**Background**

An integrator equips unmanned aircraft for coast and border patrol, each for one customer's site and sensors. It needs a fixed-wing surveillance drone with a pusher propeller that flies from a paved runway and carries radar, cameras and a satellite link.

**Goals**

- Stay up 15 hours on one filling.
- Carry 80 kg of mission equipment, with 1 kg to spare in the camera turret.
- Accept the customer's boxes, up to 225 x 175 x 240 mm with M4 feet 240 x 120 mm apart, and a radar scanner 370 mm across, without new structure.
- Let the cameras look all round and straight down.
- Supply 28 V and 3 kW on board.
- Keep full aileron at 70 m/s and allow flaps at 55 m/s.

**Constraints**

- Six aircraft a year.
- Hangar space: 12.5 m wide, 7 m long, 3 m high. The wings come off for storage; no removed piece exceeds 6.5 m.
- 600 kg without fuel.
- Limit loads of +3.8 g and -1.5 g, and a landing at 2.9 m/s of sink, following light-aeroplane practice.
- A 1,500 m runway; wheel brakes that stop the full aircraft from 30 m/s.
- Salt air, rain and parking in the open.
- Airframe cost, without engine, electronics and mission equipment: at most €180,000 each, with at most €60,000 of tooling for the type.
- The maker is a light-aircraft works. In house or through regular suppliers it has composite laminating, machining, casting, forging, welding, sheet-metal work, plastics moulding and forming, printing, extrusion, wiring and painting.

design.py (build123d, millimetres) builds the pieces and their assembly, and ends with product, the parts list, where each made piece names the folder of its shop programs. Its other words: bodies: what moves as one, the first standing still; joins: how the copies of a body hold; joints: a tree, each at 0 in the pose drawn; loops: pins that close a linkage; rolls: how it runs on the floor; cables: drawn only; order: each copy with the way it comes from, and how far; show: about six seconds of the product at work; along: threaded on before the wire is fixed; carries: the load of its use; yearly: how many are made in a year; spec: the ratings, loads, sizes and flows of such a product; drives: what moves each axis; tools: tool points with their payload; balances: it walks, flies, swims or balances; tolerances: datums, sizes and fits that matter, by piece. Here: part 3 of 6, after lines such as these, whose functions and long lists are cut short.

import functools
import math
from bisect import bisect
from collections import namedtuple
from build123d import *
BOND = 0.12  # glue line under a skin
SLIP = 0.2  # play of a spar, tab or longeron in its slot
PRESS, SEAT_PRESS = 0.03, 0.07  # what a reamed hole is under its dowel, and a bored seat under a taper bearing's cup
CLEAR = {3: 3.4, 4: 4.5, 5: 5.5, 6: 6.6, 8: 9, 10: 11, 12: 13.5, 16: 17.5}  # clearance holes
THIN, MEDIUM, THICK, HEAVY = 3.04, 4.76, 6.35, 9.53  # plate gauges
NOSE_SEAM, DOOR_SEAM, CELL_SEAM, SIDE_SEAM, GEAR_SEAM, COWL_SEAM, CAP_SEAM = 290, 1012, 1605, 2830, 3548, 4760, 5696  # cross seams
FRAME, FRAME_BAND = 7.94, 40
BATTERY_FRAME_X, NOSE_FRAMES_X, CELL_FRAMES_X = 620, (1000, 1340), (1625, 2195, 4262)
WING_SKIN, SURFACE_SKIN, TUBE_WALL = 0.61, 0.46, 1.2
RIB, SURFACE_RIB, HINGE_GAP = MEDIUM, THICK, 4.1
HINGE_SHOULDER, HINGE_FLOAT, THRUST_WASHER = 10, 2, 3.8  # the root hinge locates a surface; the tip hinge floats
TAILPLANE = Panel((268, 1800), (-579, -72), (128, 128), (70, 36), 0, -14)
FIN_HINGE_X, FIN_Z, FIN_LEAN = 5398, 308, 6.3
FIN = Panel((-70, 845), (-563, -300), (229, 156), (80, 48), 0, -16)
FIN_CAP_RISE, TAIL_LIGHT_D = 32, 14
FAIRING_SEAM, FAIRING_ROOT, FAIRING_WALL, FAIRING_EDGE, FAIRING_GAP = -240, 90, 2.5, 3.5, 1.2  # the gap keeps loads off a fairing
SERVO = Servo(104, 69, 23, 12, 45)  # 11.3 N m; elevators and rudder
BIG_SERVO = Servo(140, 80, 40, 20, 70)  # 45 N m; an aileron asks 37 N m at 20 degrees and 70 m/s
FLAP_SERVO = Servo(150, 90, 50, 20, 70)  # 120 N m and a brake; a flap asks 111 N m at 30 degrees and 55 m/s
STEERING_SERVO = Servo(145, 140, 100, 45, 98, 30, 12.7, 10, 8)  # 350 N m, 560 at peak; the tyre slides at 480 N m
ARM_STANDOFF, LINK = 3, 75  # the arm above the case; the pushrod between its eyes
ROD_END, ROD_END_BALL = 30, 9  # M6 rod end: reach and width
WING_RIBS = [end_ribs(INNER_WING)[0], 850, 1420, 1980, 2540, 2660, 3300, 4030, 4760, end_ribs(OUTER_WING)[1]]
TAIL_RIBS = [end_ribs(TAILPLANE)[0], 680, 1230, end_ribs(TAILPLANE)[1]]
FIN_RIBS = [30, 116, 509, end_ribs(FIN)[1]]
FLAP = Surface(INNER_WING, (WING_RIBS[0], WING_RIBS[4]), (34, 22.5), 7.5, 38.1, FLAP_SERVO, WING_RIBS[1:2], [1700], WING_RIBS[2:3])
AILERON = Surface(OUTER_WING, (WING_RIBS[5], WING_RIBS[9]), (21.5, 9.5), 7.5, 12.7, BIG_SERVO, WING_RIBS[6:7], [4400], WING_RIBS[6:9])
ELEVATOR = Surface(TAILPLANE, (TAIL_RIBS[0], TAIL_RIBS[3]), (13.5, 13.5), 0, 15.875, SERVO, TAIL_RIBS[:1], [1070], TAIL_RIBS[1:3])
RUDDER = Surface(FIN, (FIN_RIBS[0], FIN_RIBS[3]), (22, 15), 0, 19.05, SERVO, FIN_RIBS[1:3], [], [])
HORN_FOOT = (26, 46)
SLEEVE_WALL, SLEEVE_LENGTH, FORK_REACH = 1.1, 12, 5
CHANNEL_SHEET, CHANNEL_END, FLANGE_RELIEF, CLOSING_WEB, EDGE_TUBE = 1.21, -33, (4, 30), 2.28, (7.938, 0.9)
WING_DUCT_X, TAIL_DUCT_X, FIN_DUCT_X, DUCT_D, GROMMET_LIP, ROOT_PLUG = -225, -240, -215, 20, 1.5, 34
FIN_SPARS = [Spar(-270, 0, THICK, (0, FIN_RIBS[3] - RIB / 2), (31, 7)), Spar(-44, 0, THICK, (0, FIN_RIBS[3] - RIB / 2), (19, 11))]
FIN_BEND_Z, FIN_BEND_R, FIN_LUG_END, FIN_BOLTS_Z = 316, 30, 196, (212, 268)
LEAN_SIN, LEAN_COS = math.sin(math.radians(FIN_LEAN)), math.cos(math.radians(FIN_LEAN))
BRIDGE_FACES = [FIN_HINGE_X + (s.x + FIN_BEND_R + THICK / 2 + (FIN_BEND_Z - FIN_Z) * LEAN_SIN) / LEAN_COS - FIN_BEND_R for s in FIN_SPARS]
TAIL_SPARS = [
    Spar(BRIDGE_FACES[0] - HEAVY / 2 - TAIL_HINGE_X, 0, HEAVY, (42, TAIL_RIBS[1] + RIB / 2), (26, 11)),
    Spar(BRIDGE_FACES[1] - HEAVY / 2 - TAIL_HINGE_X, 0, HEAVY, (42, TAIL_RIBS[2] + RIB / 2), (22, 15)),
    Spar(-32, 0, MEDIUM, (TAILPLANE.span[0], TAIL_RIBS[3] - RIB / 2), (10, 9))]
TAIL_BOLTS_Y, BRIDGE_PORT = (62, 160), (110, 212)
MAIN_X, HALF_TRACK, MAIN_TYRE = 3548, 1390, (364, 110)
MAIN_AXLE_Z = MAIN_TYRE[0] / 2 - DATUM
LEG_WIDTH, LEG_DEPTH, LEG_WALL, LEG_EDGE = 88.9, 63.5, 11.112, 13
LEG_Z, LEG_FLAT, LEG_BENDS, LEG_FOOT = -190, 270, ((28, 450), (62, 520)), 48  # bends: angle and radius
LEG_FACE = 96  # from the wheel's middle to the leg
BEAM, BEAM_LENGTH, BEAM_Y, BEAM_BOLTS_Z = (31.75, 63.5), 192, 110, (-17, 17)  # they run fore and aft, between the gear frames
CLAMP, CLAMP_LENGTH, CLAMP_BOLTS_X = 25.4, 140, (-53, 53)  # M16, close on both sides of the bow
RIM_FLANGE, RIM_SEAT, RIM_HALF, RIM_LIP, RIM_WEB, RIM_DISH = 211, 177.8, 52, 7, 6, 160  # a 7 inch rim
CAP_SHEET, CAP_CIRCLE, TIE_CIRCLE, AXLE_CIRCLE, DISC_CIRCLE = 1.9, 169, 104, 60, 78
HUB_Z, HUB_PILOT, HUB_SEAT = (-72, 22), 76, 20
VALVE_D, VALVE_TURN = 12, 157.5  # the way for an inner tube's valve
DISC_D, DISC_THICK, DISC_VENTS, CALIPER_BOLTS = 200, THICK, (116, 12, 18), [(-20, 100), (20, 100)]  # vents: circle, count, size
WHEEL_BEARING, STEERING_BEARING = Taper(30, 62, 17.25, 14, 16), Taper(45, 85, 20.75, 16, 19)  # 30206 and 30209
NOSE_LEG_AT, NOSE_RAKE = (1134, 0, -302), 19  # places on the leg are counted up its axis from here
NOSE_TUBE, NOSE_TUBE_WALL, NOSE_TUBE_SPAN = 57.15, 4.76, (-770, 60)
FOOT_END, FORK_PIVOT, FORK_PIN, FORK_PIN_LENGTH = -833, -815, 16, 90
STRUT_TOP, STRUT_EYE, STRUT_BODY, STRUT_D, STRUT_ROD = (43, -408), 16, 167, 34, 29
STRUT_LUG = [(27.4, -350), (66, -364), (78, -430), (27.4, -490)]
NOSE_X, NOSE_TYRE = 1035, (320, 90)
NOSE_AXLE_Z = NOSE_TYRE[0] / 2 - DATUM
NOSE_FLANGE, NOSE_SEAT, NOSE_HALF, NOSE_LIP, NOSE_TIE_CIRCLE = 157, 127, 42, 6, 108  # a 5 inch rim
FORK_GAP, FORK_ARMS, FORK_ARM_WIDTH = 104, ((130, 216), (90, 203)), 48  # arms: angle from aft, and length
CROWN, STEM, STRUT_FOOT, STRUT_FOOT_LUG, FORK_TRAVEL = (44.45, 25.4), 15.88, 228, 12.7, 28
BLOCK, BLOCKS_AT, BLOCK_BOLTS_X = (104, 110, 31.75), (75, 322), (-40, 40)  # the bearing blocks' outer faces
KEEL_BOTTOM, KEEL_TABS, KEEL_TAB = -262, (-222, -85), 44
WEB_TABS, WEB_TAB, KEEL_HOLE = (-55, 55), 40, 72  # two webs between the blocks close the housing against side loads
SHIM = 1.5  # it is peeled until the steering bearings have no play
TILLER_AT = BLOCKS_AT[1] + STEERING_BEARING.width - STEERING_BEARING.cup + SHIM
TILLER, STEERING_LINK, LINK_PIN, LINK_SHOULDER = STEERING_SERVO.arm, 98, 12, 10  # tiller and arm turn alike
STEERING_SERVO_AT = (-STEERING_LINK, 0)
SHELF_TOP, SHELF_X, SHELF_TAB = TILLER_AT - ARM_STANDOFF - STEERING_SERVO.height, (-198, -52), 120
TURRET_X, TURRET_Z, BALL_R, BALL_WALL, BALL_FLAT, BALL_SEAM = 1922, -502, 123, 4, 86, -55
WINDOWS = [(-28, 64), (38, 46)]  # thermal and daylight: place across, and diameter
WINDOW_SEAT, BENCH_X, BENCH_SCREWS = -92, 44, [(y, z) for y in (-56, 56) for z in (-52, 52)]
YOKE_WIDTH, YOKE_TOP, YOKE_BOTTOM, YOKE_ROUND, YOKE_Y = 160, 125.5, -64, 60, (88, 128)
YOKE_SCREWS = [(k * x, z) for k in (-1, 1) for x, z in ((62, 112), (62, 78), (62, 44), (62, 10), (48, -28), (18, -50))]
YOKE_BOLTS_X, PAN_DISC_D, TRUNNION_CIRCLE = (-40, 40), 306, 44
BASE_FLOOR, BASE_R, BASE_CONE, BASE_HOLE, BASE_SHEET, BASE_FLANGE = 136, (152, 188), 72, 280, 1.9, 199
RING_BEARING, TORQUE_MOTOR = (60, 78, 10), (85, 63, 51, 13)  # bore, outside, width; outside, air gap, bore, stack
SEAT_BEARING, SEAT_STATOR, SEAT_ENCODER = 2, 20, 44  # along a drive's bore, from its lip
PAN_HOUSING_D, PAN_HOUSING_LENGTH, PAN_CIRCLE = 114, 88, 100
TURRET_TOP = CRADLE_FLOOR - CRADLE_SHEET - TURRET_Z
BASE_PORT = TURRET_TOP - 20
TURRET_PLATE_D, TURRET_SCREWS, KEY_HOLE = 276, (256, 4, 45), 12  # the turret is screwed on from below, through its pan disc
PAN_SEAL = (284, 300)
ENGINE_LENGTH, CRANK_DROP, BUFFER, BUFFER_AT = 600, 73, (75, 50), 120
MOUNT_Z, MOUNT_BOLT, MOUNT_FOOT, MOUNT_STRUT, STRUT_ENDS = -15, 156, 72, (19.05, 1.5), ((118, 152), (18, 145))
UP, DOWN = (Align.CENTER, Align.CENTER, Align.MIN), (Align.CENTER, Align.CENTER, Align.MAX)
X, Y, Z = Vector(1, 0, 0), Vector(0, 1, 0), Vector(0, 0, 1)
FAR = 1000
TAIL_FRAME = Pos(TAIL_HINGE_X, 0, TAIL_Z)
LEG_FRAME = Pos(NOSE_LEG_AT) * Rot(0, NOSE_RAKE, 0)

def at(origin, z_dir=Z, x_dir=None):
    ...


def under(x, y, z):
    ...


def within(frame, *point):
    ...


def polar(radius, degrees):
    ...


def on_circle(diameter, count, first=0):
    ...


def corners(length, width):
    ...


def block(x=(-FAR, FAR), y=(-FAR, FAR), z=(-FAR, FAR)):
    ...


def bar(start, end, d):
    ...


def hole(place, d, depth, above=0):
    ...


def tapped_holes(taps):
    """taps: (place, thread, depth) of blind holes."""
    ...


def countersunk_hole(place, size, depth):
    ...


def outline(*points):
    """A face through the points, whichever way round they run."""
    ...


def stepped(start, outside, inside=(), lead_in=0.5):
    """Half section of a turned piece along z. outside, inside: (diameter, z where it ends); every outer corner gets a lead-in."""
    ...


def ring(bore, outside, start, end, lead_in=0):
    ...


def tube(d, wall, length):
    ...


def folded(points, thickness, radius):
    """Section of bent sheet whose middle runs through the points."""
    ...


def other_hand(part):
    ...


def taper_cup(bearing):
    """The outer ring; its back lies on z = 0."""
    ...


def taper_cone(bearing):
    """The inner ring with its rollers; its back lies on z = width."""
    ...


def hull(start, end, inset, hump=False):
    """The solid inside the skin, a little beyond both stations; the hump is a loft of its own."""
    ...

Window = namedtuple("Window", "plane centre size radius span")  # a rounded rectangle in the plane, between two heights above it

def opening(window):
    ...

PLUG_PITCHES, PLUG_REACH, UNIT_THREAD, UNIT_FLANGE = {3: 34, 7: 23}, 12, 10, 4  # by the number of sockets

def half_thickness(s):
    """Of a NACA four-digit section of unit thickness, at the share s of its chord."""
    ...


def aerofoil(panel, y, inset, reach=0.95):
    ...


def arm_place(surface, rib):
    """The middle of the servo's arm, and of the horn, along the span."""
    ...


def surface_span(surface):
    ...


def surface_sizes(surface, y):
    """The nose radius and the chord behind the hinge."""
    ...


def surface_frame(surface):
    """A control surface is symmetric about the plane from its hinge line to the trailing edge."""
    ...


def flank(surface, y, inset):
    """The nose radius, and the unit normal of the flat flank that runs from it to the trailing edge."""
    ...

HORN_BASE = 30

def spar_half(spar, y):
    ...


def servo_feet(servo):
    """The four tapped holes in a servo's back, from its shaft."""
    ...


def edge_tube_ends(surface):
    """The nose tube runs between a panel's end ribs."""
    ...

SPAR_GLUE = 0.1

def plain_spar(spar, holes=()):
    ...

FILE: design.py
def edge_tube(surface):
    root, tip = edge_tube_ends(surface)
    return tube(*EDGE_TUBE, round((tip - root).length))


def make_inner_wing_nose_tube():
    return edge_tube(FLAP)


def make_outer_wing_nose_tube():
    return edge_tube(AILERON)


def make_tailplane_nose_tube():
    return edge_tube(ELEVATOR)


def make_fin_nose_tube():
    return edge_tube(RUDDER)


def make_root_socket():
    """Its flange lies on z = 0, on the root rib's inboard face."""
    with BuildPart() as shell:
        revolve(stepped(-16, [(DUCT_D - 0.1, 0), (27, 2), (20, 14)]), Axis.Z)
    return shell.part


def make_root_plug():
    with BuildPart() as plug:
        revolve(stepped(4, [(26, 22), (20, ROOT_PLUG)], [(20.04, 14.02), (0, ROOT_PLUG)]), Axis.Z)
    return plug.part


def make_front_tail_spar():
    return plain_spar(TAIL_SPARS[0], [(y, 8.2) for y in TAIL_BOLTS_Y])


def make_main_tail_spar():
    cable_way = TAIL_RIBS[0] + RIB / 2 + SERVO.height + SERVO_SOCKET + 26
    return plain_spar(TAIL_SPARS[1], [(y, 8.2) for y in TAIL_BOLTS_Y] + [(cable_way, 14)])


def make_rear_tail_spar():
    return plain_spar(TAIL_SPARS[2])


def fin_spar_sizes(k):
    """Where along the fin the bend ends, and the spar's half depth there."""
    centre = Vector(BRIDGE_FACES[k] + FIN_BEND_R - FIN_HINGE_X, FIN_BEND_Z - FIN_Z)
    start = centre.X * LEAN_SIN + centre.Y * LEAN_COS
    return start, spar_half(FIN_SPARS[k], start)


def fin_spar(k):
    """The lug lies flat on z = 0 and points to -y; above the bend the spar leans with the hinge line."""
    spar, (start, half) = FIN_SPARS[k], fin_spar_sizes(k)
    bend = Axis((0, 0, THICK + FIN_BEND_R), X)
    with BuildPart() as plate:
        with BuildSketch():
            add(outline((-half, FIN_LUG_END - FIN_BEND_Z), (half, FIN_LUG_END - FIN_BEND_Z), (half, 0), (-half, 0)))
            with Locations(*[(0, z - FIN_BEND_Z) for z in FIN_BOLTS_Z]):
                Circle(4.1, mode=Mode.SUBTRACT)
        extrude(amount=THICK)
        revolve(plate.faces().sort_by(Axis.Y)[-1], bend, FIN_LEAN)
        blade = outline((-half, 0), (half, 0), (spar.half[1], spar.span[1] - start), (-spar.half[1], spar.span[1] - start))
        extrude(blade.rotate(bend, FIN_LEAN), THICK)
    return plate.part


def make_front_fin_spar():
    return fin_spar(0)


def make_rear_fin_spar():
    return fin_spar(1)


def surface_outline(surface, y, inset):
    r, (aft, up) = flank(surface, y, inset)
    end = (r - 0.8 * up) / aft
    points = [(r * aft, -r * up), (end, -0.8), (end, 0.8), (r * aft, r * up)]
    return Face(Wire([*Wire.make_polygon(points, close=False).edges(), Edge.make_three_point_arc(points[-1], (-r, 0), points[0])]))


def surface_rib(surface, y, horn=False):
    """A rib of a control surface: tapped M5 for the hinge pin at its ends, bored for the torque tube elsewhere."""
    at_end = not surface_span(surface)[0] + SURFACE_RIB < y < surface_span(surface)[1] - SURFACE_RIB
    radius, chord = surface_sizes(surface, y)
    eye = within(surface_frame(surface).inverse(), 0, 0, surface.rise - surface.servo.arm)
    with BuildPart() as plate:
        with BuildSketch():
            add(surface_outline(surface, y + SURFACE_RIB / 2, SURFACE_SKIN + BOND))
            if horn:
                add(outline((-8, 0), (eye.X - 8, eye.Z), (eye.X + 8, eye.Z), (HORN_BASE, 6 - radius), (HORN_BASE, 0)))
                with Locations((eye.X, eye.Z)):
                    Circle(8)
                    Circle(3, mode=Mode.SUBTRACT)  # tapped M6
            Circle(2.5 if at_end else (surface.tube + SLIP) / 2, mode=Mode.SUBTRACT)
            for share in (0.28, 0.48) * (radius > 18 and not at_end):
                with Locations((share * chord + 8, 0)):
                    Circle(round(radius * (1 - share) - 8), mode=Mode.SUBTRACT)
        extrude(amount=SURFACE_RIB / 2, both=True)
    return plate.part


def surface_rib_places(surface):
    """Root, horns, the ribs between, and the tip."""
    root, tip = surface_span(surface)
    return [root + SURFACE_RIB / 2, *(arm_place(surface, y) for y in surface.servo_ribs), *surface.ribs, tip - SURFACE_RIB / 2]


def numbered_surface_rib(surface, k):
    return surface_rib(surface, surface_rib_places(surface)[k], 0 < k <= len(surface.servo_ribs))


def torque_tube_length(surface):
    return surface_span(surface)[1] - surface_span(surface)[0] - 2 * SURFACE_RIB


def torque_tube(surface):
    return tube(surface.tube, TUBE_WALL, torque_tube_length(surface))


def make_flap_root_rib():
    return numbered_surface_rib(FLAP, 0)


def make_flap_horn_rib():
    return numbered_surface_rib(FLAP, 1)


def make_flap_middle_rib():
    return numbered_surface_rib(FLAP, 2)


def make_flap_tip_rib():
    return numbered_surface_rib(FLAP, 3)


def make_flap_tube():
    return torque_tube(FLAP)


def make_aileron_root_rib():
    return numbered_surface_rib(AILERON, 0)


def make_aileron_horn_rib():
    return numbered_surface_rib(AILERON, 1)


def make_aileron_middle_rib():
    return numbered_surface_rib(AILERON, 2)


def make_aileron_tip_rib():
    return numbered_surface_rib(AILERON, 3)


def make_aileron_tube():
    return torque_tube(AILERON)


def make_elevator_root_rib():
    return numbered_surface_rib(ELEVATOR, 0)


def make_elevator_horn_rib():
    return numbered_surface_rib(ELEVATOR, 1)


def make_elevator_middle_rib():
    return numbered_surface_rib(ELEVATOR, 2)


def make_elevator_tip_rib():
    return numbered_surface_rib(ELEVATOR, 3)


def make_elevator_tube():
    return torque_tube(ELEVATOR)


def make_rudder_root_rib():
    return numbered_surface_rib(RUDDER, 0)


def make_rudder_lower_horn_rib():
    return numbered_surface_rib(RUDDER, 1)


def make_rudder_upper_horn_rib():
    return numbered_surface_rib(RUDDER, 2)


def make_rudder_tip_rib():
    return numbered_surface_rib(RUDDER, 3)


def make_rudder_tube():
    return torque_tube(RUDDER)


def make_horn_foot():
    with BuildPart() as foot:
        with BuildSketch():
            RectangleRounded(*HORN_FOOT, 4)
            with Locations((-HORN_FOOT[0] / 2, 0)):
                Rectangle(2 * (HORN_FOOT[0] - 4), THICK + 2 * SLIP, mode=Mode.SUBTRACT)
        extrude(amount=CAP_SHEET / 2, both=True)
    return foot.part


def make_trailing_edge_filler():
    """The fixed piece between flap and aileron; it is open at both ends, over the heads of their hinge pins."""
    ends = [(FLAP, WING_RIBS[4] + RIB / 2 + SPAR_GLUE), (AILERON, WING_RIBS[5] - RIB / 2 - SPAR_GLUE)]
    with BuildPart() as filler:
        for inset, mode in ((0, Mode.ADD), (2, Mode.SUBTRACT)):
            loft([Plane.XZ.offset(-y) * surface_outline(surface, y, inset) for surface, y in ends], ruled=True, mode=mode)
        add(block((-FAR, -9), (0, 3 * FAR)), mode=Mode.SUBTRACT)
    return filler.part


@functools.cache
def tail_fairing(rear):
    """It fills the wedge between the tailplane's root rib and the deck."""
    root = TAILPLANE.span[0] - FAIRING_GAP
    with BuildPart() as fairing:
        add(Solid.make_loft([aerofoil(TAILPLANE, y, 0, 0.999) for y in (FAIRING_ROOT, root)], ruled=True))
        add(Solid.make_loft([aerofoil(TAILPLANE, y, FAIRING_WALL) for y in (FAIRING_ROOT - 1, root + 1)], ruled=True), mode=Mode.SUBTRACT)
        add(hull(COWL_SEAM, CAP_SEAM, -BOND).moved(TAIL_FRAME.inverse()), mode=Mode.SUBTRACT)
        add(block((FAIRING_SEAM, FAR) if rear else (-FAR, FAIRING_SEAM - FAIRING_GAP)), mode=Mode.INTERSECT)
        size = fairing.part.bounding_box()
        stations = [size.min.X + 4 + (size.size.X - 8) * (k / 11) ** 1.5 for k in range(12)]
        edge = [(x, (fairing.part & block((x, x + 0.5))).bounding_box().min.Y + FAIRING_EDGE) for x in stations]
        with BuildSketch():  # its edge on the deck ends 1 mm thick, in the bead of glue
            add(outline((size.min.X, 0), (size.min.X, edge[0][1] + FAIRING_EDGE), *edge, (size.max.X + 1, edge[-1][1]), (size.max.X + 1, 0)))
        extrude(amount=size.size.Z, both=True, mode=Mode.SUBTRACT)
    return fairing.part


def make_right_front_fairing():
    return tail_fairing(False)


def make_right_rear_fairing():
    return tail_fairing(True)


def make_left_front_fairing():
    return other_hand(tail_fairing(False))


def make_left_rear_fairing():
    return other_hand(tail_fairing(True))


FIN_CAP_SEAM = -30
TAIL_LIGHT_AT = (FIN.trail[1] - 14, FIN.span[1] + TAIL_LIGHT_D / 2 + 0.5, 0)


def fin_cap(rear):
    lead, trail, base = FIN.lead[1], FIN.trail[1], FIN.span[1] + SPAR_GLUE
    sections = []
    for k in range(25):
        s = 0.004 + 0.996 * (1 - math.cos(math.pi * k / 24)) / 2
        x, half, tall = lead + s * (trail - lead), max(FIN.thick[1] * half_thickness(s), 1.5), 4 + (FIN_CAP_RISE - 4) * (4 * s * (1 - s)) ** 0.8
        arch = [(x, base + tall * polar(1, a)[1], half * polar(1, a)[0]) for a in range(0, 181, 30)]
        sections.append(Wire([Edge.make_spline(arch, parameters=list(range(len(arch)))), Edge.make_line(arch[-1], arch[0])]))
    with BuildPart() as cap:
        add(Solid.make_loft(sections))
        add(block((FIN_CAP_SEAM, TAIL_LIGHT_AT[0] - SPAR_GLUE) if rear else (-FAR, FIN_CAP_SEAM - SPAR_GLUE)), mode=Mode.INTERSECT)
        add(bar((0, base, 0), (0, base + 8, 0), 16), mode=Mode.SUBTRACT)  # over the hinge pin's head
        add(bar((FIN_DUCT_X, base, 0), (FIN_DUCT_X, base + GROMMET_LIP + 1, 0), DUCT_D + 6), mode=Mode.SUBTRACT)
        add(block((FIN_DUCT_X - 10, 36), (base, base + 13), (-4, 4)), mode=Mode.SUBTRACT)  # way for the lamp's lead
        add(block((0, trail), (base, base + 4), (-1.3, 1.3)), mode=Mode.SUBTRACT)
    return cap.part


def make_front_fin_cap():
    return fin_cap(False)


def make_rear_fin_cap():
    return fin_cap(True)


def make_tail_light():
    with BuildPart() as lamp:
        Cylinder(TAIL_LIGHT_D / 2, 14, align=UP)
        with Locations((0, 0, 14)):
            Sphere(TAIL_LIGHT_D / 2, arc_size1=0, align=UP)
    return lamp.part


def make_rudder_stub():
    """The wedge between the deck and the fin's root rib, under the rudder."""
    top = FIN_RIBS[0] - RIB / 2 - SPAR_GLUE
    radius, chord = surface_sizes(RUDDER, FIN_RIBS[0])
    with BuildPart() as stub:
        with BuildSketch(Plane.XZ.offset(-top)):
            add(outline((FIN.edge + 0.3, -radius - 1), (0, -radius), (chord, -1), (chord, 1), (0, radius), (FIN.edge + 0.3, radius + 1)))
            Circle(9, mode=Mode.SUBTRACT)
        extrude(amount=40)
        add(block(y=(-200, 0)).rotate(Axis.Z, FIN_LEAN), mode=Mode.SUBTRACT)
    return stub.part


# ================================================================ servos, links and hinges
SERVO_SOCKET, SERVO_THREAD = 8, 2.5  # the thread's depth, in diameters


def servo_socket(servo):
    return servo.nose - servo.length + 14

def servo_case(servo):
    """Its back lies on z = 0, and its shaft is z."""
    with BuildPart() as case:
        with BuildSketch():
            with Locations((servo.nose - servo.length / 2, 0)):
                RectangleRounded(servo.length, servo.thick, 3)
        extrude(amount=servo.height)
        add(hole(Pos(servo_socket(servo), 0, servo.height), 14, 0, SERVO_SOCKET))
        add(hole(Pos(0, 0, servo.height), servo.shaft + 0.05, 24), mode=Mode.SUBTRACT)
        with Locations(*servo_feet(servo)):
            Cylinder(servo.screw / 2, SERVO_THREAD * servo.screw, align=UP, mode=Mode.SUBTRACT)
    return case.part


def servo_output(servo):
    """Its splined shaft, with the arm along x."""
    with BuildPart() as output:
        with BuildSketch(Plane.XY.offset(servo.height + ARM_STANDOFF)):
            hub, eye = 0.75 * servo.shaft, servo.pin + 1
            Circle(hub + 1)
            add(outline((0, -hub), (servo.arm, -eye), (servo.arm, eye), (0, hub)))
            with Locations((servo.arm, 0)):
                Circle(eye)
                Circle(servo.pin / 2, mode=Mode.SUBTRACT)
        extrude(amount=servo.lever)
        add(hole(Pos(0, 0, servo.height + ARM_STANDOFF), servo.shaft, 24 + ARM_STANDOFF - 0.05))
    return output.part


def make_servo():
    return servo_case(SERVO)


def make_servo_arm():
    return servo_output(SERVO)


def make_large_servo():
    return servo_case(BIG_SERVO)


def make_large_servo_arm():
    return servo_output(BIG_SERVO)


def make_flap_servo():
    return servo_case(FLAP_SERVO)


def make_flap_servo_arm():
    return servo_output(FLAP_SERVO)


def make_steering_servo():
    return servo_case(STEERING_SERVO)


def make_steering_servo_arm():
    return servo_output(STEERING_SERVO)


def make_rod_end():
    """Female, M6; its bore is z, its shank points to +x."""
    with BuildPart() as body:
        Cylinder(9, 6.75)
        revolve(outline((7, 0), (7, 3), (16, 5), (ROD_END, 5), (ROD_END, 0)), Axis.X)
        with BuildSketch(Plane.YZ.offset(ROD_END)):
            RegularPolygon(5.5, 6, major_radius=False)
        extrude(amount=-5)
        add(bar((ROD_END - 12, 0, 0), (ROD_END, 0, 0), 6), mode=Mode.SUBTRACT)
        Sphere(6.38, mode=Mode.SUBTRACT)
    return body.part


def make_rod_end_ball():
    with BuildPart() as ball:
        Sphere(6.35)
        Box(13, 13, ROD_END_BALL, mode=Mode.INTERSECT)
        Cylinder(3, ROD_END_BALL, mode=Mode.SUBTRACT)
    return ball.part


PUSHROD = 35


def make_pushrod():
    """M6 studding: the rod ends are turned on it to rig the link, and each is locked by a nut."""
    with BuildPart() as rod:
        revolve(stepped(-PUSHROD, [(6, 0)]), Axis.Z)
    return rod.part


def make_hinge_bush():
    with BuildPart() as bush:
        revolve(stepped(-5, [(8, 0), (12, 1)], [(6.02, 1)], 0), Axis.Z)
    return bush.part


def hinge_sleeve(shaft, length):
    return ring(shaft + 0.1, shaft + 2 * SLEEVE_WALL, -length / 2, length / 2)


def shoulder_screw(d, length):  # ISO 7379
    size, threaded, head, height, key = {6: (5, 9.5, 10, 4.5, 3), 12: (10, 16, 18, 9, 6), 16: (12, 18, 24, 11, 8)}[d]
    with BuildPart() as pin:
        revolve(stepped(-length - threaded, [(size, -length), (d - 0.02, 0), (head, height)], lead_in=0.2), Axis.Z)
        with BuildSketch(Plane.XY.offset(height)):
            RegularPolygon(key / 2, 6, major_radius=False)
        extrude(amount=-0.55 * height, mode=Mode.SUBTRACT)
    return pin.part


def make_hinge_pin():
    return shoulder_screw(6, HINGE_SHOULDER)


def make_floating_hinge_pin():
    return shoulder_screw(6, HINGE_SHOULDER + HINGE_FLOAT)


def make_thrust_washer():
    return ring(6.2, 12, 0, THRUST_WASHER)


# ================================================================ main gear
LEG_Y = HALF_TRACK - LEG_FACE - LEG_DEPTH / 2
KNEE = LEG_BENDS[0][0]
LEG_SLANT = (LEG_Y - LEG_FLAT - LEG_BENDS[0][1] * polar(1, KNEE)[1] - LEG_BENDS[1][1] * (1 - polar(1, KNEE)[1])) / polar(1, KNEE)[0]
LEG_DROP = (LEG_Z - MAIN_AXLE_Z + LEG_FOOT - LEG_BENDS[0][1] * (1 - polar(1, KNEE)[0]) - LEG_SLANT * polar(1, KNEE)[1]
            - LEG_BENDS[1][1] * polar(1, KNEE)[0])
FOOT_BOLTS = on_circle(AXLE_CIRCLE, 4, 45) + CALIPER_BOLTS  # aft and up from the axle
BRAKE_PORT, HOSE_PORT = 160, 50  # where a hose leaves, above the axle, and where it enters, in the neutral plane


def leg_path():
    """The right leg's middle line, from the bow's middle at the origin."""
    point, way = Y * LEG_FLAT, Y
    edges = [Edge.make_line((0, 0, 0), point)]
    for (angle, radius), length in zip(LEG_BENDS, (LEG_SLANT, LEG_DROP)):
        centre = point + way.rotate(Axis.X, -90) * radius
        middle, end = (centre + (point - centre).rotate(Axis.X, -turn) for turn in (angle / 2, angle))
        way = way.rotate(Axis.X, -angle)
        edges += [Edge.make_three_point_arc(point, middle, end), Edge.make_line(end, end + way * length)]
        point = end + way * length
    return Wire(edges)


LEG_HOLES = [  # place, diameter and depth
    *[(at((LEG_WIDTH / 2, k * HOSE_PORT, 0), X), 9, LEG_WALL) for k in (-1, 1)],
    *[(at((x, k * (LEG_Y + LEG_DEPTH / 2), MAIN_AXLE_Z - LEG_Z + z), Y * k), 9, LEG_DEPTH if z < BRAKE_PORT else LEG_WALL)
      for x, z in FOOT_BOLTS + [(0, BRAKE_PORT)] for k in (-1, 1)]]
BEAM_TAPS = [(at((k * BEAM_LENGTH / 2, 0, z), X * k), 12, 31) for z in BEAM_BOLTS_Z for k in (-1, 1)]


def make_main_leg():
    """A hollow spring bow; the brake hoses run inside it. It is bent fresh from the quench and reaches T6 afterwards"""
    with BuildPart() as leg:
        with BuildSketch(Plane.XZ):
            RectangleRounded(LEG_WIDTH, LEG_DEPTH, LEG_EDGE)
            RectangleRounded(LEG_WIDTH - 2 * LEG_WALL, LEG_DEPTH - 2 * LEG_WALL, LEG_EDGE - LEG_WALL, mode=Mode.SUBTRACT)
        sweep(path=leg_path())
        mirror(about=Plane.XZ)
        add([hole(place, d, depth + 1, 1) for place, d, depth in LEG_HOLES], mode=Mode.SUBTRACT)
    return leg.part


def make_gear_beam():
    with BuildPart() as beam:
        Box(BEAM_LENGTH, *BEAM)
        add(tapped_holes(BEAM_TAPS) + [hole(Pos(x, 0, BEAM[1] / 2), CLEAR[16], BEAM[1]) for x in CLAMP_BOLTS_X], mode=Mode.SUBTRACT)
    return beam.part


def make_leg_clamp():
    with BuildPart() as clamp:
        Box(CLAMP_LENGTH, BEAM[0], CLAMP)
        add([hole(Pos(x, 0, CLAMP / 2), 16, CLAMP) for x in CLAMP_BOLTS_X], mode=Mode.SUBTRACT)  # tapped M16
    return clamp.part


# A wheel's own frame: z outward from its middle, y up.
CUP_SEATS = (HUB_Z[0] + HUB_SEAT, HUB_Z[1] - HUB_SEAT)
CONE_BACKS = (CUP_SEATS[0] - WHEEL_BEARING.width, CUP_SEATS[1] + WHEEL_BEARING.width)
AXLE_FLANGE, AXLE_END, AXLE_WASHER, HUB_FLANGE = 12, 49, 3, 14
HUB_TIES, DISC_BOLTS, CAP_BOLTS = on_circle(TIE_CIRCLE, 3, 90), on_circle(DISC_CIRCLE, 4, 45), on_circle(CAP_CIRCLE, 4)
HUB_TAPS, RIM_TAPS = [(under(*p, HUB_Z[0]), 6, 18) for p in DISC_BOLTS], [(Pos(*p, RIM_HALF), 4, 14) for p in CAP_BOLTS]
MAIN_VALVE = Rot(0, 0, VALVE_TURN) * at((RIM_SEAT / 2, 0, 24), X)


def make_wheel_bearing_cup():
    return taper_cup(WHEEL_BEARING)


def make_wheel_bearing_cone():
    return taper_cone(WHEEL_BEARING)


def make_axle_washer():  # ISO 7089, M20
    return ring(21, 37, 0, AXLE_WASHER)


def make_main_axle():
    with BuildPart() as axle:
        revolve(stepped(-LEG_FACE, [(80, AXLE_FLANGE - LEG_FACE), (40, CONE_BACKS[0]), (WHEEL_BEARING.bore - 0.02, CONE_BACKS[1] - 4),
                                    (20, AXLE_END)], lead_in=1), Axis.Z)  # M20 at the tip
        add([hole(Pos(*p, AXLE_FLANGE - LEG_FACE), 8, AXLE_FLANGE) for p in FOOT_BOLTS[:4]], mode=Mode.SUBTRACT)  # tapped M8
    return axle.part


def make_main_hub():
    with BuildPart() as hub:
        revolve(stepped(HUB_Z[0], [(94, -RIM_WEB - HUB_FLANGE), (124, -RIM_WEB), (HUB_PILOT - 0.06, HUB_Z[1])],
                        [(WHEEL_BEARING.outside - SEAT_PRESS, CUP_SEATS[0]), (54, CUP_SEATS[1]), (WHEEL_BEARING.outside - SEAT_PRESS, HUB_Z[1])]), Axis.Z)
        add([hole(Pos(*p, -RIM_WEB), 8, HUB_FLANGE) for p in HUB_TIES], mode=Mode.SUBTRACT)  # tapped M8
        add(tapped_holes(HUB_TAPS), mode=Mode.SUBTRACT)
    return hub.part


def make_main_rim_half():
    with BuildPart() as rim:
        revolve(stepped(0, [(RIM_SEAT, RIM_HALF - RIM_LIP), (RIM_FLANGE, RIM_HALF)], [(HUB_PILOT, RIM_WEB), (RIM_DISH, RIM_HALF)], 1), Axis.Z)
        add([hole(Pos(*p, RIM_WEB), CLEAR[8], RIM_WEB) for p in HUB_TIES], mode=Mode.SUBTRACT)
        add(tapped_holes(RIM_TAPS), mode=Mode.SUBTRACT)
        add(hole(MAIN_VALVE, VALVE_D, (RIM_SEAT - RIM_DISH) / 2 + 2), mode=Mode.SUBTRACT)
    return rim.part


def disc(d, thickness, holes):
    with BuildPart() as plate:
        with BuildSketch():
            Circle(d / 2)
            for x, y, size in holes:
                with Locations((x, y)):
                    Circle(size / 2, mode=Mode.SUBTRACT)
        extrude(amount=thickness / 2, both=True)
    return plate.part


def make_hub_cap():
    return disc(RIM_FLANGE - 2, CAP_SHEET, [(*p, CLEAR[4]) for p in CAP_BOLTS])


def make_brake_disc():
    """The ring of vents keeps the rim's heat from the hub."""
    vents = [(*p, DISC_VENTS[2]) for p in on_circle(*DISC_VENTS[:2])]
    return disc(DISC_D, DISC_THICK, [(0, 0, 58)] + [(*p, CLEAR[6]) for p in DISC_BOLTS] + vents)


def make_brake_caliper():
    with BuildPart() as caliper:
        with BuildSketch(Plane.XY.offset(-LEG_FACE)):
            with Locations((0, 97)):
                RectangleRounded(86, 54, 14)
        extrude(amount=LEG_FACE - MAIN_TYRE[1] / 2 - 3)
        add(bar((0, 0, HUB_Z[0] + 0.3), (0, 0, HUB_Z[0] - DISC_THICK - 0.3), DISC_D + 4), mode=Mode.SUBTRACT)
        add([hole(at((*p, -LEG_FACE), -Z), 8, 14) for p in CALIPER_BOLTS], mode=Mode.SUBTRACT)
    return caliper.part


def tyre(size, seat, bead):
    """Its beads are 0.4 tight on the rim's seat, between flanges that stand the bead apart from its middle."""
    radius, half = size[0] / 2, size[1] / 2
    shoulder = (seat / 2 + radius) / 2
    with BuildPart() as part:
        with BuildSketch(Plane.XZ) as section:
            add(outline(*[(r, k * z) for k in (1, -1) for r, z in ((seat / 2 - 0.2, bead), (seat / 2 + 17, bead), (shoulder - 8, half), (radius, half))[::k]]))
            fillet(section.vertices().group_by(Axis.X)[-1], 0.5 * half)
            with Locations((shoulder - 3, 0)):
                RectangleRounded(radius - seat / 2 - 18, 2 * bead - 14, 0.4 * half, mode=Mode.SUBTRACT)  # the inner tube's air
        revolve(axis=Axis.Z)
    return part.part


def make_main_tyre():
    return tyre(MAIN_TYRE, RIM_SEAT, RIM_HALF - RIM_LIP)


# ================================================================ nose gear; the leg's own frame has z up its axis
NOSE_BORE = NOSE_TUBE - 2 * NOSE_TUBE_WALL
NOSE_PLUG = NOSE_BORE - 0.5  # the spindle and the foot are bedded in epoxy in the raw tube, then reamed with it for their dowels
LEG_PINS, LEG_PIN_HOLE = (NOSE_TUBE_SPAN[0] + 30, -35), 10 - PRESS
SPINDLE_SHOULDER = BLOCKS_AT[0] + STEERING_BEARING.cup - STEERING_BEARING.width
TILLER_BOLTS, TILLER_PINS, TILLER_PIN_DEPTH = on_circle(28, 2, 90), on_circle(28, 2), 24
SPINDLE_TAPS = [(Pos(*p, TILLER_AT), 8, 24) for p in TILLER_BOLTS]
STEM_Y = (NOSE_TUBE + 0.5 + STEM) / 2  # the fork's two stems straddle the leg, 74 apart
AXLE_FRAME = Pos(NOSE_X, 0, NOSE_AXLE_Z)
PIVOT_POINT = within(AXLE_FRAME.inverse() * LEG_FRAME, 0, 0, FORK_PIVOT)
STRUT_TOP_POINT = within(AXLE_FRAME.inverse() * LEG_FRAME, STRUT_TOP[0], 0, STRUT_TOP[1])
STRUT_FOOT_POINT = Vector(0, 0, STRUT_FOOT)
STRUT_LENGTH = (STRUT_TOP_POINT - STRUT_FOOT_POINT).length
STRUT_STROKE = STRUT_LENGTH - (STRUT_TOP_POINT - PIVOT_POINT - (STRUT_FOOT_POINT - PIVOT_POINT).rotate(Axis.Y, -FORK_TRAVEL)).length


def cross_hole(z, d):
    return bar((0, -NOSE_TUBE, z), (0, NOSE_TUBE, z), d)


def make_nose_leg():
    with BuildPart() as leg:
        add(ring(NOSE_BORE, NOSE_TUBE, *NOSE_TUBE_SPAN))
        add([cross_hole(z, LEG_PIN_HOLE) for z in LEG_PINS], mode=Mode.SUBTRACT)
    return leg.part


def make_steering_spindle():
    with BuildPart() as spindle:
        revolve(stepped(LEG_PINS[1] - 25, [(NOSE_PLUG, NOSE_TUBE_SPAN[1]), (NOSE_TUBE, SPINDLE_SHOULDER),
                                           (STEERING_BEARING.bore - 0.02, TILLER_AT)], lead_in=1), Axis.Z)
        add([cross_hole(LEG_PINS[1], LEG_PIN_HOLE)] + [hole(Pos(*p, TILLER_AT), 10 - PRESS, TILLER_PIN_DEPTH) for p in TILLER_PINS], mode=Mode.SUBTRACT)
        add(tapped_holes(SPINDLE_TAPS), mode=Mode.SUBTRACT)
    return spindle.part


def make_leg_foot():
    """It carries the pin on which the fork swings."""
    with BuildPart() as foot:
        revolve(stepped(FOOT_END, [(NOSE_TUBE, NOSE_TUBE_SPAN[0]), (NOSE_PLUG, LEG_PINS[0] + 25)], lead_in=1), Axis.Z)
        add([cross_hole(LEG_PINS[0], LEG_PIN_HOLE), cross_hole(FORK_PIVOT, FORK_PIN + PRESS)], mode=Mode.SUBTRACT)
    return foot.part


def make_fork_pin():
    return shoulder_screw(FORK_PIN, FORK_PIN_LENGTH)


def make_fork_washer():  # ISO 7089, M12
    return ring(13, 24, 0, 2.5)


def make_strut_lug():
    with BuildPart() as lug:
        with BuildSketch() as shape:
            add(outline(*[(x - STRUT_TOP[0], z - STRUT_TOP[1]) for x, z in STRUT_LUG]))
            fillet(shape.vertices().sort_by(Axis.X)[-2:], 6)
            Circle(5.1, mode=Mode.SUBTRACT)
        extrude(amount=THICK / 2, both=True)
    return lug.part


STRUT_GLAND, STRUT_PISTON, STRUT_CLEVIS, STRUT_NECK = 10, 12, 30, 64


def make_strut_cylinder():
    """Its eye is the origin, and it hangs down z."""
    floor = STRUT_GLAND - STRUT_BODY
    bore = [(STRUT_ROD + 0.06, floor), (STRUT_D - 2.5, floor + STRUT_PISTON + STRUT_STROKE), (0, -STRUT_NECK)]
    with BuildPart() as cylinder:
        revolve(stepped(-STRUT_BODY, [(STRUT_D, -STRUT_NECK)], bore, 0), Axis.Z)
        add(block((-9, 9), (-STRUT_EYE / 2, STRUT_EYE / 2), (-STRUT_NECK, 0)))
        add(bar((0, -STRUT_EYE / 2, 0), (0, STRUT_EYE / 2, 0), 22))
        add(cross_hole(0, 10.06), mode=Mode.SUBTRACT)
    return cylinder.part


def make_strut_rod():
    floor = STRUT_GLAND - STRUT_BODY
    with BuildPart() as rod:
        revolve(stepped(22 - STRUT_LENGTH, [(STRUT_ROD, floor), (STRUT_D - 2.56, floor + STRUT_PISTON)], lead_in=0), Axis.Z)
        add(block((-12, 12), (-STRUT_CLEVIS / 2, STRUT_CLEVIS / 2), (-STRUT_LENGTH - 12, 26 - STRUT_LENGTH)))
        add(block(y=(-STRUT_FOOT_LUG / 2 - 0.2, STRUT_FOOT_LUG / 2 + 0.2), z=(-FAR, 18 - STRUT_LENGTH)), mode=Mode.SUBTRACT)
        add(cross_hole(-STRUT_LENGTH, 10.06), mode=Mode.SUBTRACT)
    return rod.part


def make_fork_side():
    with BuildPart() as side:
        with BuildSketch():
            Circle(FORK_ARM_WIDTH / 2 + 1)
            for angle, length in FORK_ARMS:
                with Locations(Rot(0, 0, angle)):
                    Rectangle(length + 2, FORK_ARM_WIDTH, align=(Align.MIN, Align.CENTER))
            Circle(CLEAR[10] / 2, mode=Mode.SUBTRACT)
        extrude(amount=THICK / 2, both=True)
    return side.part


def make_fork_crown():
    with BuildPart() as crown:
        Box(CROWN[1], CROWN[0], FORK_GAP)
    return crown.part


def fork_lug(arm, eye, radius, half, thickness, d):
    """A lug that stands on the crown of that arm; in the fork's side view, from the axle."""
    along, across = Vector(polar(1, arm[0])), Vector(polar(1, arm[0] + 90))
    points = [along * arm[1] - across * half, Vector(eye) - across * radius, Vector(eye) + across * radius, along * arm[1] + across * half]
    with BuildPart() as lug:
        with BuildSketch():
            add(outline(*[(p.X, p.Y) for p in points]))
            with Locations(eye):
                Circle(radius)
                Circle(d / 2, mode=Mode.SUBTRACT)
        extrude(amount=thickness / 2, both=True)
    return lug.part


def make_fork_stem():
    return fork_lug(FORK_ARMS[0], (PIVOT_POINT.X, PIVOT_POINT.Z), 17, 19, STEM, FORK_PIN + 2)


def make_strut_foot_lug():
    return fork_lug(FORK_ARMS[1], (0, STRUT_FOOT), 13, 16, STRUT_FOOT_LUG, 10.2)


def make_fork_bush():
    return ring(FORK_PIN + 0.05, FORK_PIN + 2, -7.5, 7.5)


NOSE_BEARING, NOSE_BEARING_PRESS = (20, 42, 12), 0.015  # 6004, in a K7 seat
NOSE_SHOULDER, NOSE_TIES = NOSE_HALF - NOSE_BEARING[2], on_circle(NOSE_TIE_CIRCLE, 4)
NOSE_AXLE_TAPS = [(at((0, 0, k * (FORK_GAP / 2 - 0.1)), Z * k), 10, 26) for k in (-1, 1)]
NOSE_RIM_TAPS = [(under(*p, 0), 6, 20) for p in on_circle(NOSE_TIE_CIRCLE, 4, 45)]  # for the other half's screws
NOSE_VALVE = [(Rot(0, 0, VALVE_TURN) * place, depth) for place, depth in ((at((NOSE_SEAT / 2, 0, 12), X), 23), (Pos(34, 0, NOSE_HALF), 18))]


def make_nose_bearing_inner():
    return ring(NOSE_BEARING[0], 27, 0, NOSE_BEARING[2], 0.3)


def make_nose_bearing_outer():
    return ring(27.06, NOSE_BEARING[1], 0, NOSE_BEARING[2], 0.3)


def make_nose_axle():
    seat = NOSE_BEARING[0] - 0.02
    with BuildPart() as axle:
        revolve(stepped(0.1 - FORK_GAP / 2, [(seat, -NOSE_SHOULDER), (25, NOSE_SHOULDER), (seat, FORK_GAP / 2 - 0.1)]), Axis.Z)
        add(tapped_holes(NOSE_AXLE_TAPS), mode=Mode.SUBTRACT)
    return axle.part


def make_axle_spacer():
    return ring(NOSE_BEARING[0] + 0.2, 26, 0, FORK_GAP / 2 - NOSE_HALF, 0.3)


def make_nose_rim_half():
    with BuildPart() as rim:
        revolve(stepped(0, [(NOSE_SEAT, NOSE_HALF - NOSE_LIP), (NOSE_FLANGE, NOSE_HALF)],
                        [(88, NOSE_SHOULDER - 4), (37, NOSE_SHOULDER), (NOSE_BEARING[1] - NOSE_BEARING_PRESS, NOSE_HALF)]), Axis.Z)
        add([hole(Pos(*p, NOSE_HALF), CLEAR[6], NOSE_HALF) for p in NOSE_TIES], mode=Mode.SUBTRACT)
        add(tapped_holes(NOSE_RIM_TAPS), mode=Mode.SUBTRACT)
        add([hole(place, VALVE_D, depth) for place, depth in NOSE_VALVE], mode=Mode.SUBTRACT)
    return rim.part


def make_nose_tyre():
    return tyre(NOSE_TYRE, NOSE_SEAT, NOSE_HALF - NOSE_LIP)


def make_steering_bearing_cup():
    return taper_cup(STEERING_BEARING)


def make_steering_bearing_cone():
    return taper_cone(STEERING_BEARING)


BLOCK_THROAT, BLOCK_TAPS = 74, [(at((x, k * BLOCK[1] / 2, -BLOCK[2] / 2), Y * k), 8, 24) for x in BLOCK_BOLTS_X for k in (-1, 1)]


def make_bearing_block():
    """The bearing goes in from its top, z = 0."""
    with BuildPart() as part:
        with BuildSketch():
            RectangleRounded(*BLOCK[:2], 3)
        extrude(amount=-BLOCK[2])
        add([hole(Pos(), STEERING_BEARING.outside - SEAT_PRESS, STEERING_BEARING.cup), hole(Pos(), BLOCK_THROAT, BLOCK[2])], mode=Mode.SUBTRACT)
        add(tapped_holes(BLOCK_TAPS), mode=Mode.SUBTRACT)
    return part.part


BLOCK_BOLTS = [(x, z) for x in BLOCK_BOLTS_X for z in (BLOCKS_AT[0] + BLOCK[2] / 2, BLOCKS_AT[1] - BLOCK[2] / 2)]

WEB_X, WEB_AT = (BLOCK[0] - THICK) / 2, sum(BLOCKS_AT) / 2
WEB_SLOT = 7  # it takes a plate at the top of its gauge, and the glue fills the rest


def make_housing_web():
    """It stands between the bearing blocks, with two tabs in each keel plate."""
    with BuildPart() as web:
        with BuildSketch():
            Rectangle(BLOCK[1] - SLIP, BLOCKS_AT[1] - BLOCKS_AT[0] - 2 * (BLOCK[2] + SLIP))
            with Locations(*[(0, z) for z in WEB_TABS]):
                Rectangle(BLOCK[1] + 2 * THICK, WEB_TAB)
        extrude(amount=THICK / 2, both=True)
    return web.part


def make_keel_plate():
    """It stands between the two nose frames, with tabs in both; its origin is that of the leg."""
    x0, _, z0 = NOSE_LEG_AT
    front, rear = NOSE_FRAMES_X[0] + FRAME / 2 - x0, NOSE_FRAMES_X[1] - FRAME / 2 - x0
    top = lambda x: (BLOCKS_AT[1] - x * polar(1, NOSE_RAKE)[1]) / polar(1, NOSE_RAKE)[0]
    with BuildPart() as plate:
        with BuildSketch():
            add(outline((front, KEEL_BOTTOM - z0), (rear, KEEL_BOTTOM - z0), (rear, top(rear)), (front, top(front))))
            with Locations(*[((front + rear) / 2, z - z0) for z in KEEL_TABS]):
                Rectangle(rear - front + 2 * FRAME, KEEL_TAB)
            with Locations(Rot(0, 0, -NOSE_RAKE)):
                with Locations(*BLOCK_BOLTS):
                    Circle(CLEAR[8] / 2, mode=Mode.SUBTRACT)
                with Locations((sum(SHELF_X) / 2, SHELF_TOP - THICK / 2)):
                    Rectangle(SHELF_TAB + SLIP, THICK + SLIP, mode=Mode.SUBTRACT)
                with Locations(*[(k * WEB_X, WEB_AT + z) for k in (-1, 1) for z in WEB_TABS]):
                    Rectangle(WEB_SLOT, WEB_TAB + SLIP, mode=Mode.SUBTRACT)
                with Locations((0, WEB_AT), (-110, 112)):
                    Circle(KEEL_HOLE / 2, mode=Mode.SUBTRACT)
        extrude(amount=THICK / 2, both=True)
    return plate.part


def make_servo_shelf():
    with BuildPart() as shelf:
        with BuildSketch():
            with Locations((sum(SHELF_X) / 2, 0)):
                Rectangle(SHELF_X[1] - SHELF_X[0], BLOCK[1] - SLIP)
                Rectangle(SHELF_TAB, BLOCK[1] + 2 * THICK)
            with Locations(*[Vector(STEERING_SERVO_AT) + (x, y) for x, y in servo_feet(STEERING_SERVO)]):
                Circle(CLEAR[STEERING_SERVO.screw] / 2, mode=Mode.SUBTRACT)
        extrude(amount=THICK / 2, both=True)
    return shelf.part


def make_tiller():
    """Two dowels carry its torque. Through the shim, it also holds the two steering bearings together."""
    with BuildPart() as tiller:
        with BuildSketch():
            Circle(30)
            add(outline((-24, 0), (24, 0), (13, TILLER), (-13, TILLER)))
            with Locations(*TILLER_PINS):
                Circle((10 + PRESS) / 2, mode=Mode.SUBTRACT)
            with Locations((0, TILLER)):
                Circle(13)
                Circle(STEERING_SERVO.pin / 2, mode=Mode.SUBTRACT)  # tapped M10
            with Locations(*TILLER_BOLTS):
                Circle(CLEAR[8] / 2, mode=Mode.SUBTRACT)
        extrude(amount=STEERING_SERVO.lever / 2, both=True)
    return tiller.part


def make_steering_shim():
    return ring(STEERING_BEARING.bore + 0.2, 55, -SHIM, 0)


def make_steering_link():
    with BuildPart() as link:
        with BuildSketch():
            SlotCenterToCenter(STEERING_LINK, 28)
            with GridLocations(STEERING_LINK, 0, 2, 1):
                Circle(LINK_PIN / 2 + 1, mode=Mode.SUBTRACT)
        extrude(amount=HEAVY / 2, both=True)
    return link.part


def make_link_bush():
    return ring(LINK_PIN + 0.05, LINK_PIN + 2, -4, 4)


def make_link_pin():
    return shoulder_screw(LINK_PIN, LINK_SHOULDER)


# ================================================================ turret
BASE_SECTION = [(BASE_HOLE / 2, BASE_FLOOR), (BASE_R[0], BASE_FLOOR), (BASE_R[1], BASE_FLOOR + BASE_CONE),
                (BASE_R[1], TURRET_TOP - BASE_SHEET), (BASE_FLANGE, TURRET_TOP - BASE_SHEET)]


def base_section():
    inward = BASE_SHEET / 2
    middle = [(r - inward * (0 < k < 4), z + inward) for k, (r, z) in enumerate(BASE_SECTION)]
    return folded(middle, BASE_SHEET, 2 * BASE_SHEET)


def make_turret_base():
    with BuildPart() as base:
        revolve(Plane.XZ * base_section(), Axis.Z)
        add(hole(at((-BASE_R[1], 0, BASE_PORT), -X), 12, 6, 2), mode=Mode.SUBTRACT)  # cable way
    return base.part


def drive_bore(length):
    """The steps of a turret drive's bore, from its lip: bearing, stator rim, stator."""
    return [(RING_BEARING[1] - 5, SEAT_BEARING), (RING_BEARING[1], SEAT_BEARING + RING_BEARING[2] + 1), (TORQUE_MOTOR[0] - 3, SEAT_STATOR),
            (TORQUE_MOTOR[0] + 0.05, length)]


PAN_LIP = TURRET_TOP - MEDIUM - PAN_HOUSING_LENGTH
PAN_DISC_TOP = YOKE_TOP + FRAME
PAN_SHAFT_END, SHAFT_BORE = PAN_LIP + SEAT_ENCODER + 10, 24
PAN_BOLTS, PAN_SHAFT_WAY, PAN_CABLE_WAYS = on_circle(42, 4, 45), PAN_DISC_TOP + 30, (SEAT_ENCODER - 4, PAN_HOUSING_LENGTH - 10)
PAN_HOUSING_TAPS = [(Pos(*p, PAN_HOUSING_LENGTH), 6, 20) for p in on_circle(PAN_CIRCLE, 6)]
PAN_SHAFT_TAPS = [(under(*p, PAN_DISC_TOP), 5, 17) for p in PAN_BOLTS]


def make_pan_housing():
    with BuildPart() as housing:
        revolve(stepped(0, [(PAN_HOUSING_D, PAN_HOUSING_LENGTH)], drive_bore(PAN_HOUSING_LENGTH), 0.4), Axis.Z)
        add(tapped_holes(PAN_HOUSING_TAPS), mode=Mode.SUBTRACT)
        add([bar((0, 0, z), (0, PAN_HOUSING_D, z), 10) for z in PAN_CABLE_WAYS], mode=Mode.SUBTRACT)
    return housing.part


def make_pan_shaft():
    shoulder = PAN_LIP + SEAT_BEARING + RING_BEARING[2]
    with BuildPart() as shaft:
        revolve(stepped(PAN_DISC_TOP, [(RING_BEARING[0] - 0.03, shoulder), (66, PAN_LIP + SEAT_STATOR - 2), (TORQUE_MOTOR[2] - 0.04, PAN_SHAFT_END)],
                        [(SHAFT_BORE, PAN_SHAFT_END)]), Axis.Z)
        add(tapped_holes(PAN_SHAFT_TAPS), mode=Mode.SUBTRACT)
        add(bar((0, 0, PAN_SHAFT_WAY), (-60, 0, PAN_SHAFT_WAY), 16), mode=Mode.SUBTRACT)  # cable way
    return shaft.part


YOKE_MIDDLE = sum(YOKE_Y) / 2
TURRET_DRIVE_X, TURRET_DRIVE_FEET = -92, [(0, -40), (0, 40)]


def make_pan_disc():
    holes = [(x, k * YOKE_MIDDLE, CLEAR[6]) for x in YOKE_BOLTS_X for k in (-1, 1)] + [(0, k * YOKE_MIDDLE, 16) for k in (-1, 1)]
    holes += [(*p, KEY_HOLE) for p in on_circle(*TURRET_SCREWS)]  # they drain it too
    with BuildPart() as plate:
        add(disc(PAN_DISC_D, FRAME, holes + [(TURRET_DRIVE_X + x, y, 4) for x, y in TURRET_DRIVE_FEET]))
        add([countersunk_hole(at((*p, -FRAME / 2), -Z), 5, FRAME) for p in PAN_BOLTS], mode=Mode.SUBTRACT)
    return plate.part


def make_turret_plate():
    with BuildPart() as plate:
        add(disc(TURRET_PLATE_D, MEDIUM, [(*p, CLEAR[5]) for p in on_circle(*TURRET_SCREWS)] + [(*p, 66) for p in on_circle(194, 4)]))
        add([countersunk_hole(under(*p, -MEDIUM / 2), 6, MEDIUM + 1) for p in on_circle(PAN_CIRCLE, 6)], mode=Mode.SUBTRACT)
    return plate.part


def make_pan_seal():
    """Its lip wipes the pan disc."""
    return ring(*PAN_SEAL, PAN_DISC_TOP + 0.05, BASE_FLOOR - SPAR_GLUE)


def make_turret_drive():
    with BuildPart() as case:
        Box(50, 96, 4, align=UP)
        Box(50, 66, 24, align=UP)
        with Locations(*TURRET_DRIVE_FEET):
            Cylinder(CLEAR[4] / 2, 4, align=UP, mode=Mode.SUBTRACT)
    return case.part


def yoke_outline():
    with BuildSketch() as shape:
        add(outline((-YOKE_WIDTH / 2, YOKE_BOTTOM), (YOKE_WIDTH / 2, YOKE_BOTTOM), (YOKE_WIDTH / 2, YOKE_TOP), (-YOKE_WIDTH / 2, YOKE_TOP)))
        fillet(shape.vertices().group_by(Axis.Y)[0], YOKE_ROUND)
    return shape.sketch


YOKE_THICK = YOKE_Y[1] - YOKE_Y[0]
YOKE_POCKETS = [((0, 76), (96, 44), 8, 32), ((0, 48), (24, 40), 8, 16)]  # centre, size, corner, depth
YOKE_TAP, YOKE_WAY = 10, at((0, YOKE_TOP, YOKE_THICK / 2), Y)
YOKE_TOP_TAPS = [(Pos(x, 0, 0) * YOKE_WAY, 6, 19) for x in YOKE_BOLTS_X]


def make_yoke_arm():
    """Its inner face lies on z = 0; the drive goes in from the cover's side."""
    with BuildPart() as arm:
        extrude(yoke_outline(), YOKE_THICK)
        steps = drive_bore(YOKE_THICK)
        add([hole(Pos(0, 0, YOKE_THICK), d, YOKE_THICK - start) for (d, _), start in zip(steps, [0] + [s[1] for s in steps])], mode=Mode.SUBTRACT)
        for centre, size, corner, depth in YOKE_POCKETS:
            add(opening(Window(Plane.XY, centre, size, corner, (YOKE_THICK - depth, YOKE_THICK))), mode=Mode.SUBTRACT)
        add([hole(Pos(*p, YOKE_THICK), 3, YOKE_TAP) for p in YOKE_SCREWS], mode=Mode.SUBTRACT)  # tapped M3
        add(tapped_holes(YOKE_TOP_TAPS), mode=Mode.SUBTRACT)
        add(hole(YOKE_WAY, 16, 32), mode=Mode.SUBTRACT)  # cable way
    return arm.part


def make_yoke_cover():
    with BuildPart() as cover:
        with BuildSketch():
            add(yoke_outline())
            with Locations(*YOKE_SCREWS):
                Circle(CLEAR[3] / 2, mode=Mode.SUBTRACT)
        extrude(amount=CAP_SHEET / 2, both=True)
    return cover.part


TRUNNION_END, BALL_CHEEK = SEAT_STATOR + TORQUE_MOTOR[3] + 2, 6
TRUNNION_BOLTS = on_circle(TRUNNION_CIRCLE, 4, 45)
TRUNNION_TAPS = [(under(*p, BALL_FLAT - YOKE_Y[0]), 4, 15) for p in TRUNNION_BOLTS]


def make_trunnion():
    """z = 0 is the yoke arm's inner face."""
    seat = BALL_FLAT - YOKE_Y[0]
    with BuildPart() as trunnion:
        revolve(stepped(seat - 4, [(33.9, seat), (66, SEAT_BEARING), (RING_BEARING[0] - 0.03, SEAT_STATOR - 2), (TORQUE_MOTOR[2] - 0.04, TRUNNION_END)],
                        [(SHAFT_BORE, TRUNNION_END)]), Axis.Z)
        add(tapped_holes(TRUNNION_TAPS), mode=Mode.SUBTRACT)
    return trunnion.part


def ball_body(inset, cheek):
    with BuildPart() as ball:
        Sphere(BALL_R - inset, rotation=(90, 0, 0))
        add(block(y=(cheek - BALL_FLAT, BALL_FLAT - cheek)), mode=Mode.INTERSECT)
    return ball.part


def make_sensor_ball():
    with BuildPart() as ball:
        add(ball_body(0, 0))
        add(ball_body(BALL_WALL, BALL_CHEEK), mode=Mode.SUBTRACT)
        for y, z in BENCH_SCREWS:  # posts for the camera bench
            add(bar((BENCH_X + THIN, y, z), (BALL_R, y, z), 10) & ball_body(BALL_WALL / 2, 0))
            add(hole(at((BENCH_X + THIN, y, z), -X), 2.8, 14), mode=Mode.SUBTRACT)
        add(bar((0, -BALL_R, 0), (0, BALL_R, 0), 34.2), mode=Mode.SUBTRACT)
        add([bar((x, -BALL_R, z), (x, BALL_R, z), CLEAR[4]) for x, z in TRUNNION_BOLTS], mode=Mode.SUBTRACT)
        add(block((-FAR, BALL_SEAM)), mode=Mode.SUBTRACT)
    return ball.part


def make_ball_face():
    with BuildPart() as face:
        add(ball_body(0, 0))
        add(block((BALL_SEAM - SPAR_GLUE, FAR)), mode=Mode.SUBTRACT)
        add(ball_body(BALL_WALL, BALL_CHEEK) & block((WINDOW_SEAT + 4, FAR)), mode=Mode.SUBTRACT)
        for y, d in WINDOWS:
            add([bar((WINDOW_SEAT, y, 0), (-BALL_R, y, 0), d + 0.3), bar((0, y, 0), (-BALL_R, y, 0), d - 6)], mode=Mode.SUBTRACT)
    return face.part


CAMERAS = [(58, 66, 70), (44, 60, 90)]  # thermal and daylight: width, height and length of the body
CAMERA_FEET, GLASS = [(0, -20), (0, 20)], 3


def camera(k):
    """Its back lies on z = 0, and it looks along z."""
    with BuildPart() as body:
        Box(*CAMERAS[k], align=UP)
        Cylinder(WINDOWS[k][1] / 2 - 3, BENCH_X - WINDOW_SEAT - 8, align=UP)
        with Locations(*CAMERA_FEET):
            Cylinder(2, UNIT_THREAD, align=UP, mode=Mode.SUBTRACT)
    return body.part


def make_thermal_camera():
    return camera(0)


def make_daylight_camera():
    return camera(1)


def make_thermal_window():
    return disc(WINDOWS[0][1], GLASS, [])


def make_daylight_window():
    return disc(WINDOWS[1][1], GLASS, [])


def make_camera_bench():
    with BuildPart() as bench:
        with BuildSketch():
            RectangleRounded(130, 122, 9)
            with Locations(*BENCH_SCREWS):
                Circle(2, mode=Mode.SUBTRACT)
            with Locations(*[(WINDOWS[k][0], z) for k in (0, 1) for _, z in CAMERA_FEET]):
                Circle(CLEAR[4] / 2, mode=Mode.SUBTRACT)
        extrude(amount=THIN / 2, both=True)
    return bench.part


def make_ring_bearing_inner():
    return ring(RING_BEARING[0], 68.96, 0, RING_BEARING[2], 0.4)


def make_ring_bearing_outer():
    return ring(69.04, RING_BEARING[1], 0, RING_BEARING[2], 0.4)


def make_torque_stator():
    outside, gap, _, stack = TORQUE_MOTOR
    with BuildPart() as stator:
        revolve(stepped(-5.5, [(outside - 4.4, 0), (outside, stack), (outside - 4.4, stack + 5.5)],
                        [(gap + 4, 0), (gap, stack), (gap + 4, stack + 5.5)], 0.3), Axis.Z)  # the stack between its end windings
    return stator.part


def make_torque_rotor():
    return ring(TORQUE_MOTOR[2], TORQUE_MOTOR[1] - 1.2, -2, TORQUE_MOTOR[3] + 2, 0.3)


def make_encoder_stator():
    return ring(64, TORQUE_MOTOR[0], 0, 8, 0.3)


def make_encoder_rotor():
    return ring(TORQUE_MOTOR[2], 63, -2, 8, 0.3)


def make_slip_ring_stator():
    with BuildPart() as stator:
        revolve(stepped(0, [(TORQUE_MOTOR[0], 4), (44, 28)], [(SHAFT_BORE, 22), (0, 28)], 0), Axis.Z)
    return stator.part


def make_slip_ring_rotor():
    with BuildPart() as rotor:
        revolve(stepped(-16, [(SHAFT_BORE - 0.06, 21.95)]), Axis.Z)
    return rotor.part

# ================================================================ engine and propeller under the cowl
BUFFERS = [(y, MOUNT_Z + z) for y, z in corners(2 * BUFFER_AT, 2 * BUFFER_AT)]
CYLINDERS = [(-215, 1), (-330, 1), (-240, -1), (-355, -1)]  # place along the crank, and side
ENGINE_LUG, ENGINE_FLANGE, HEAD_Y = 14, 14, 255
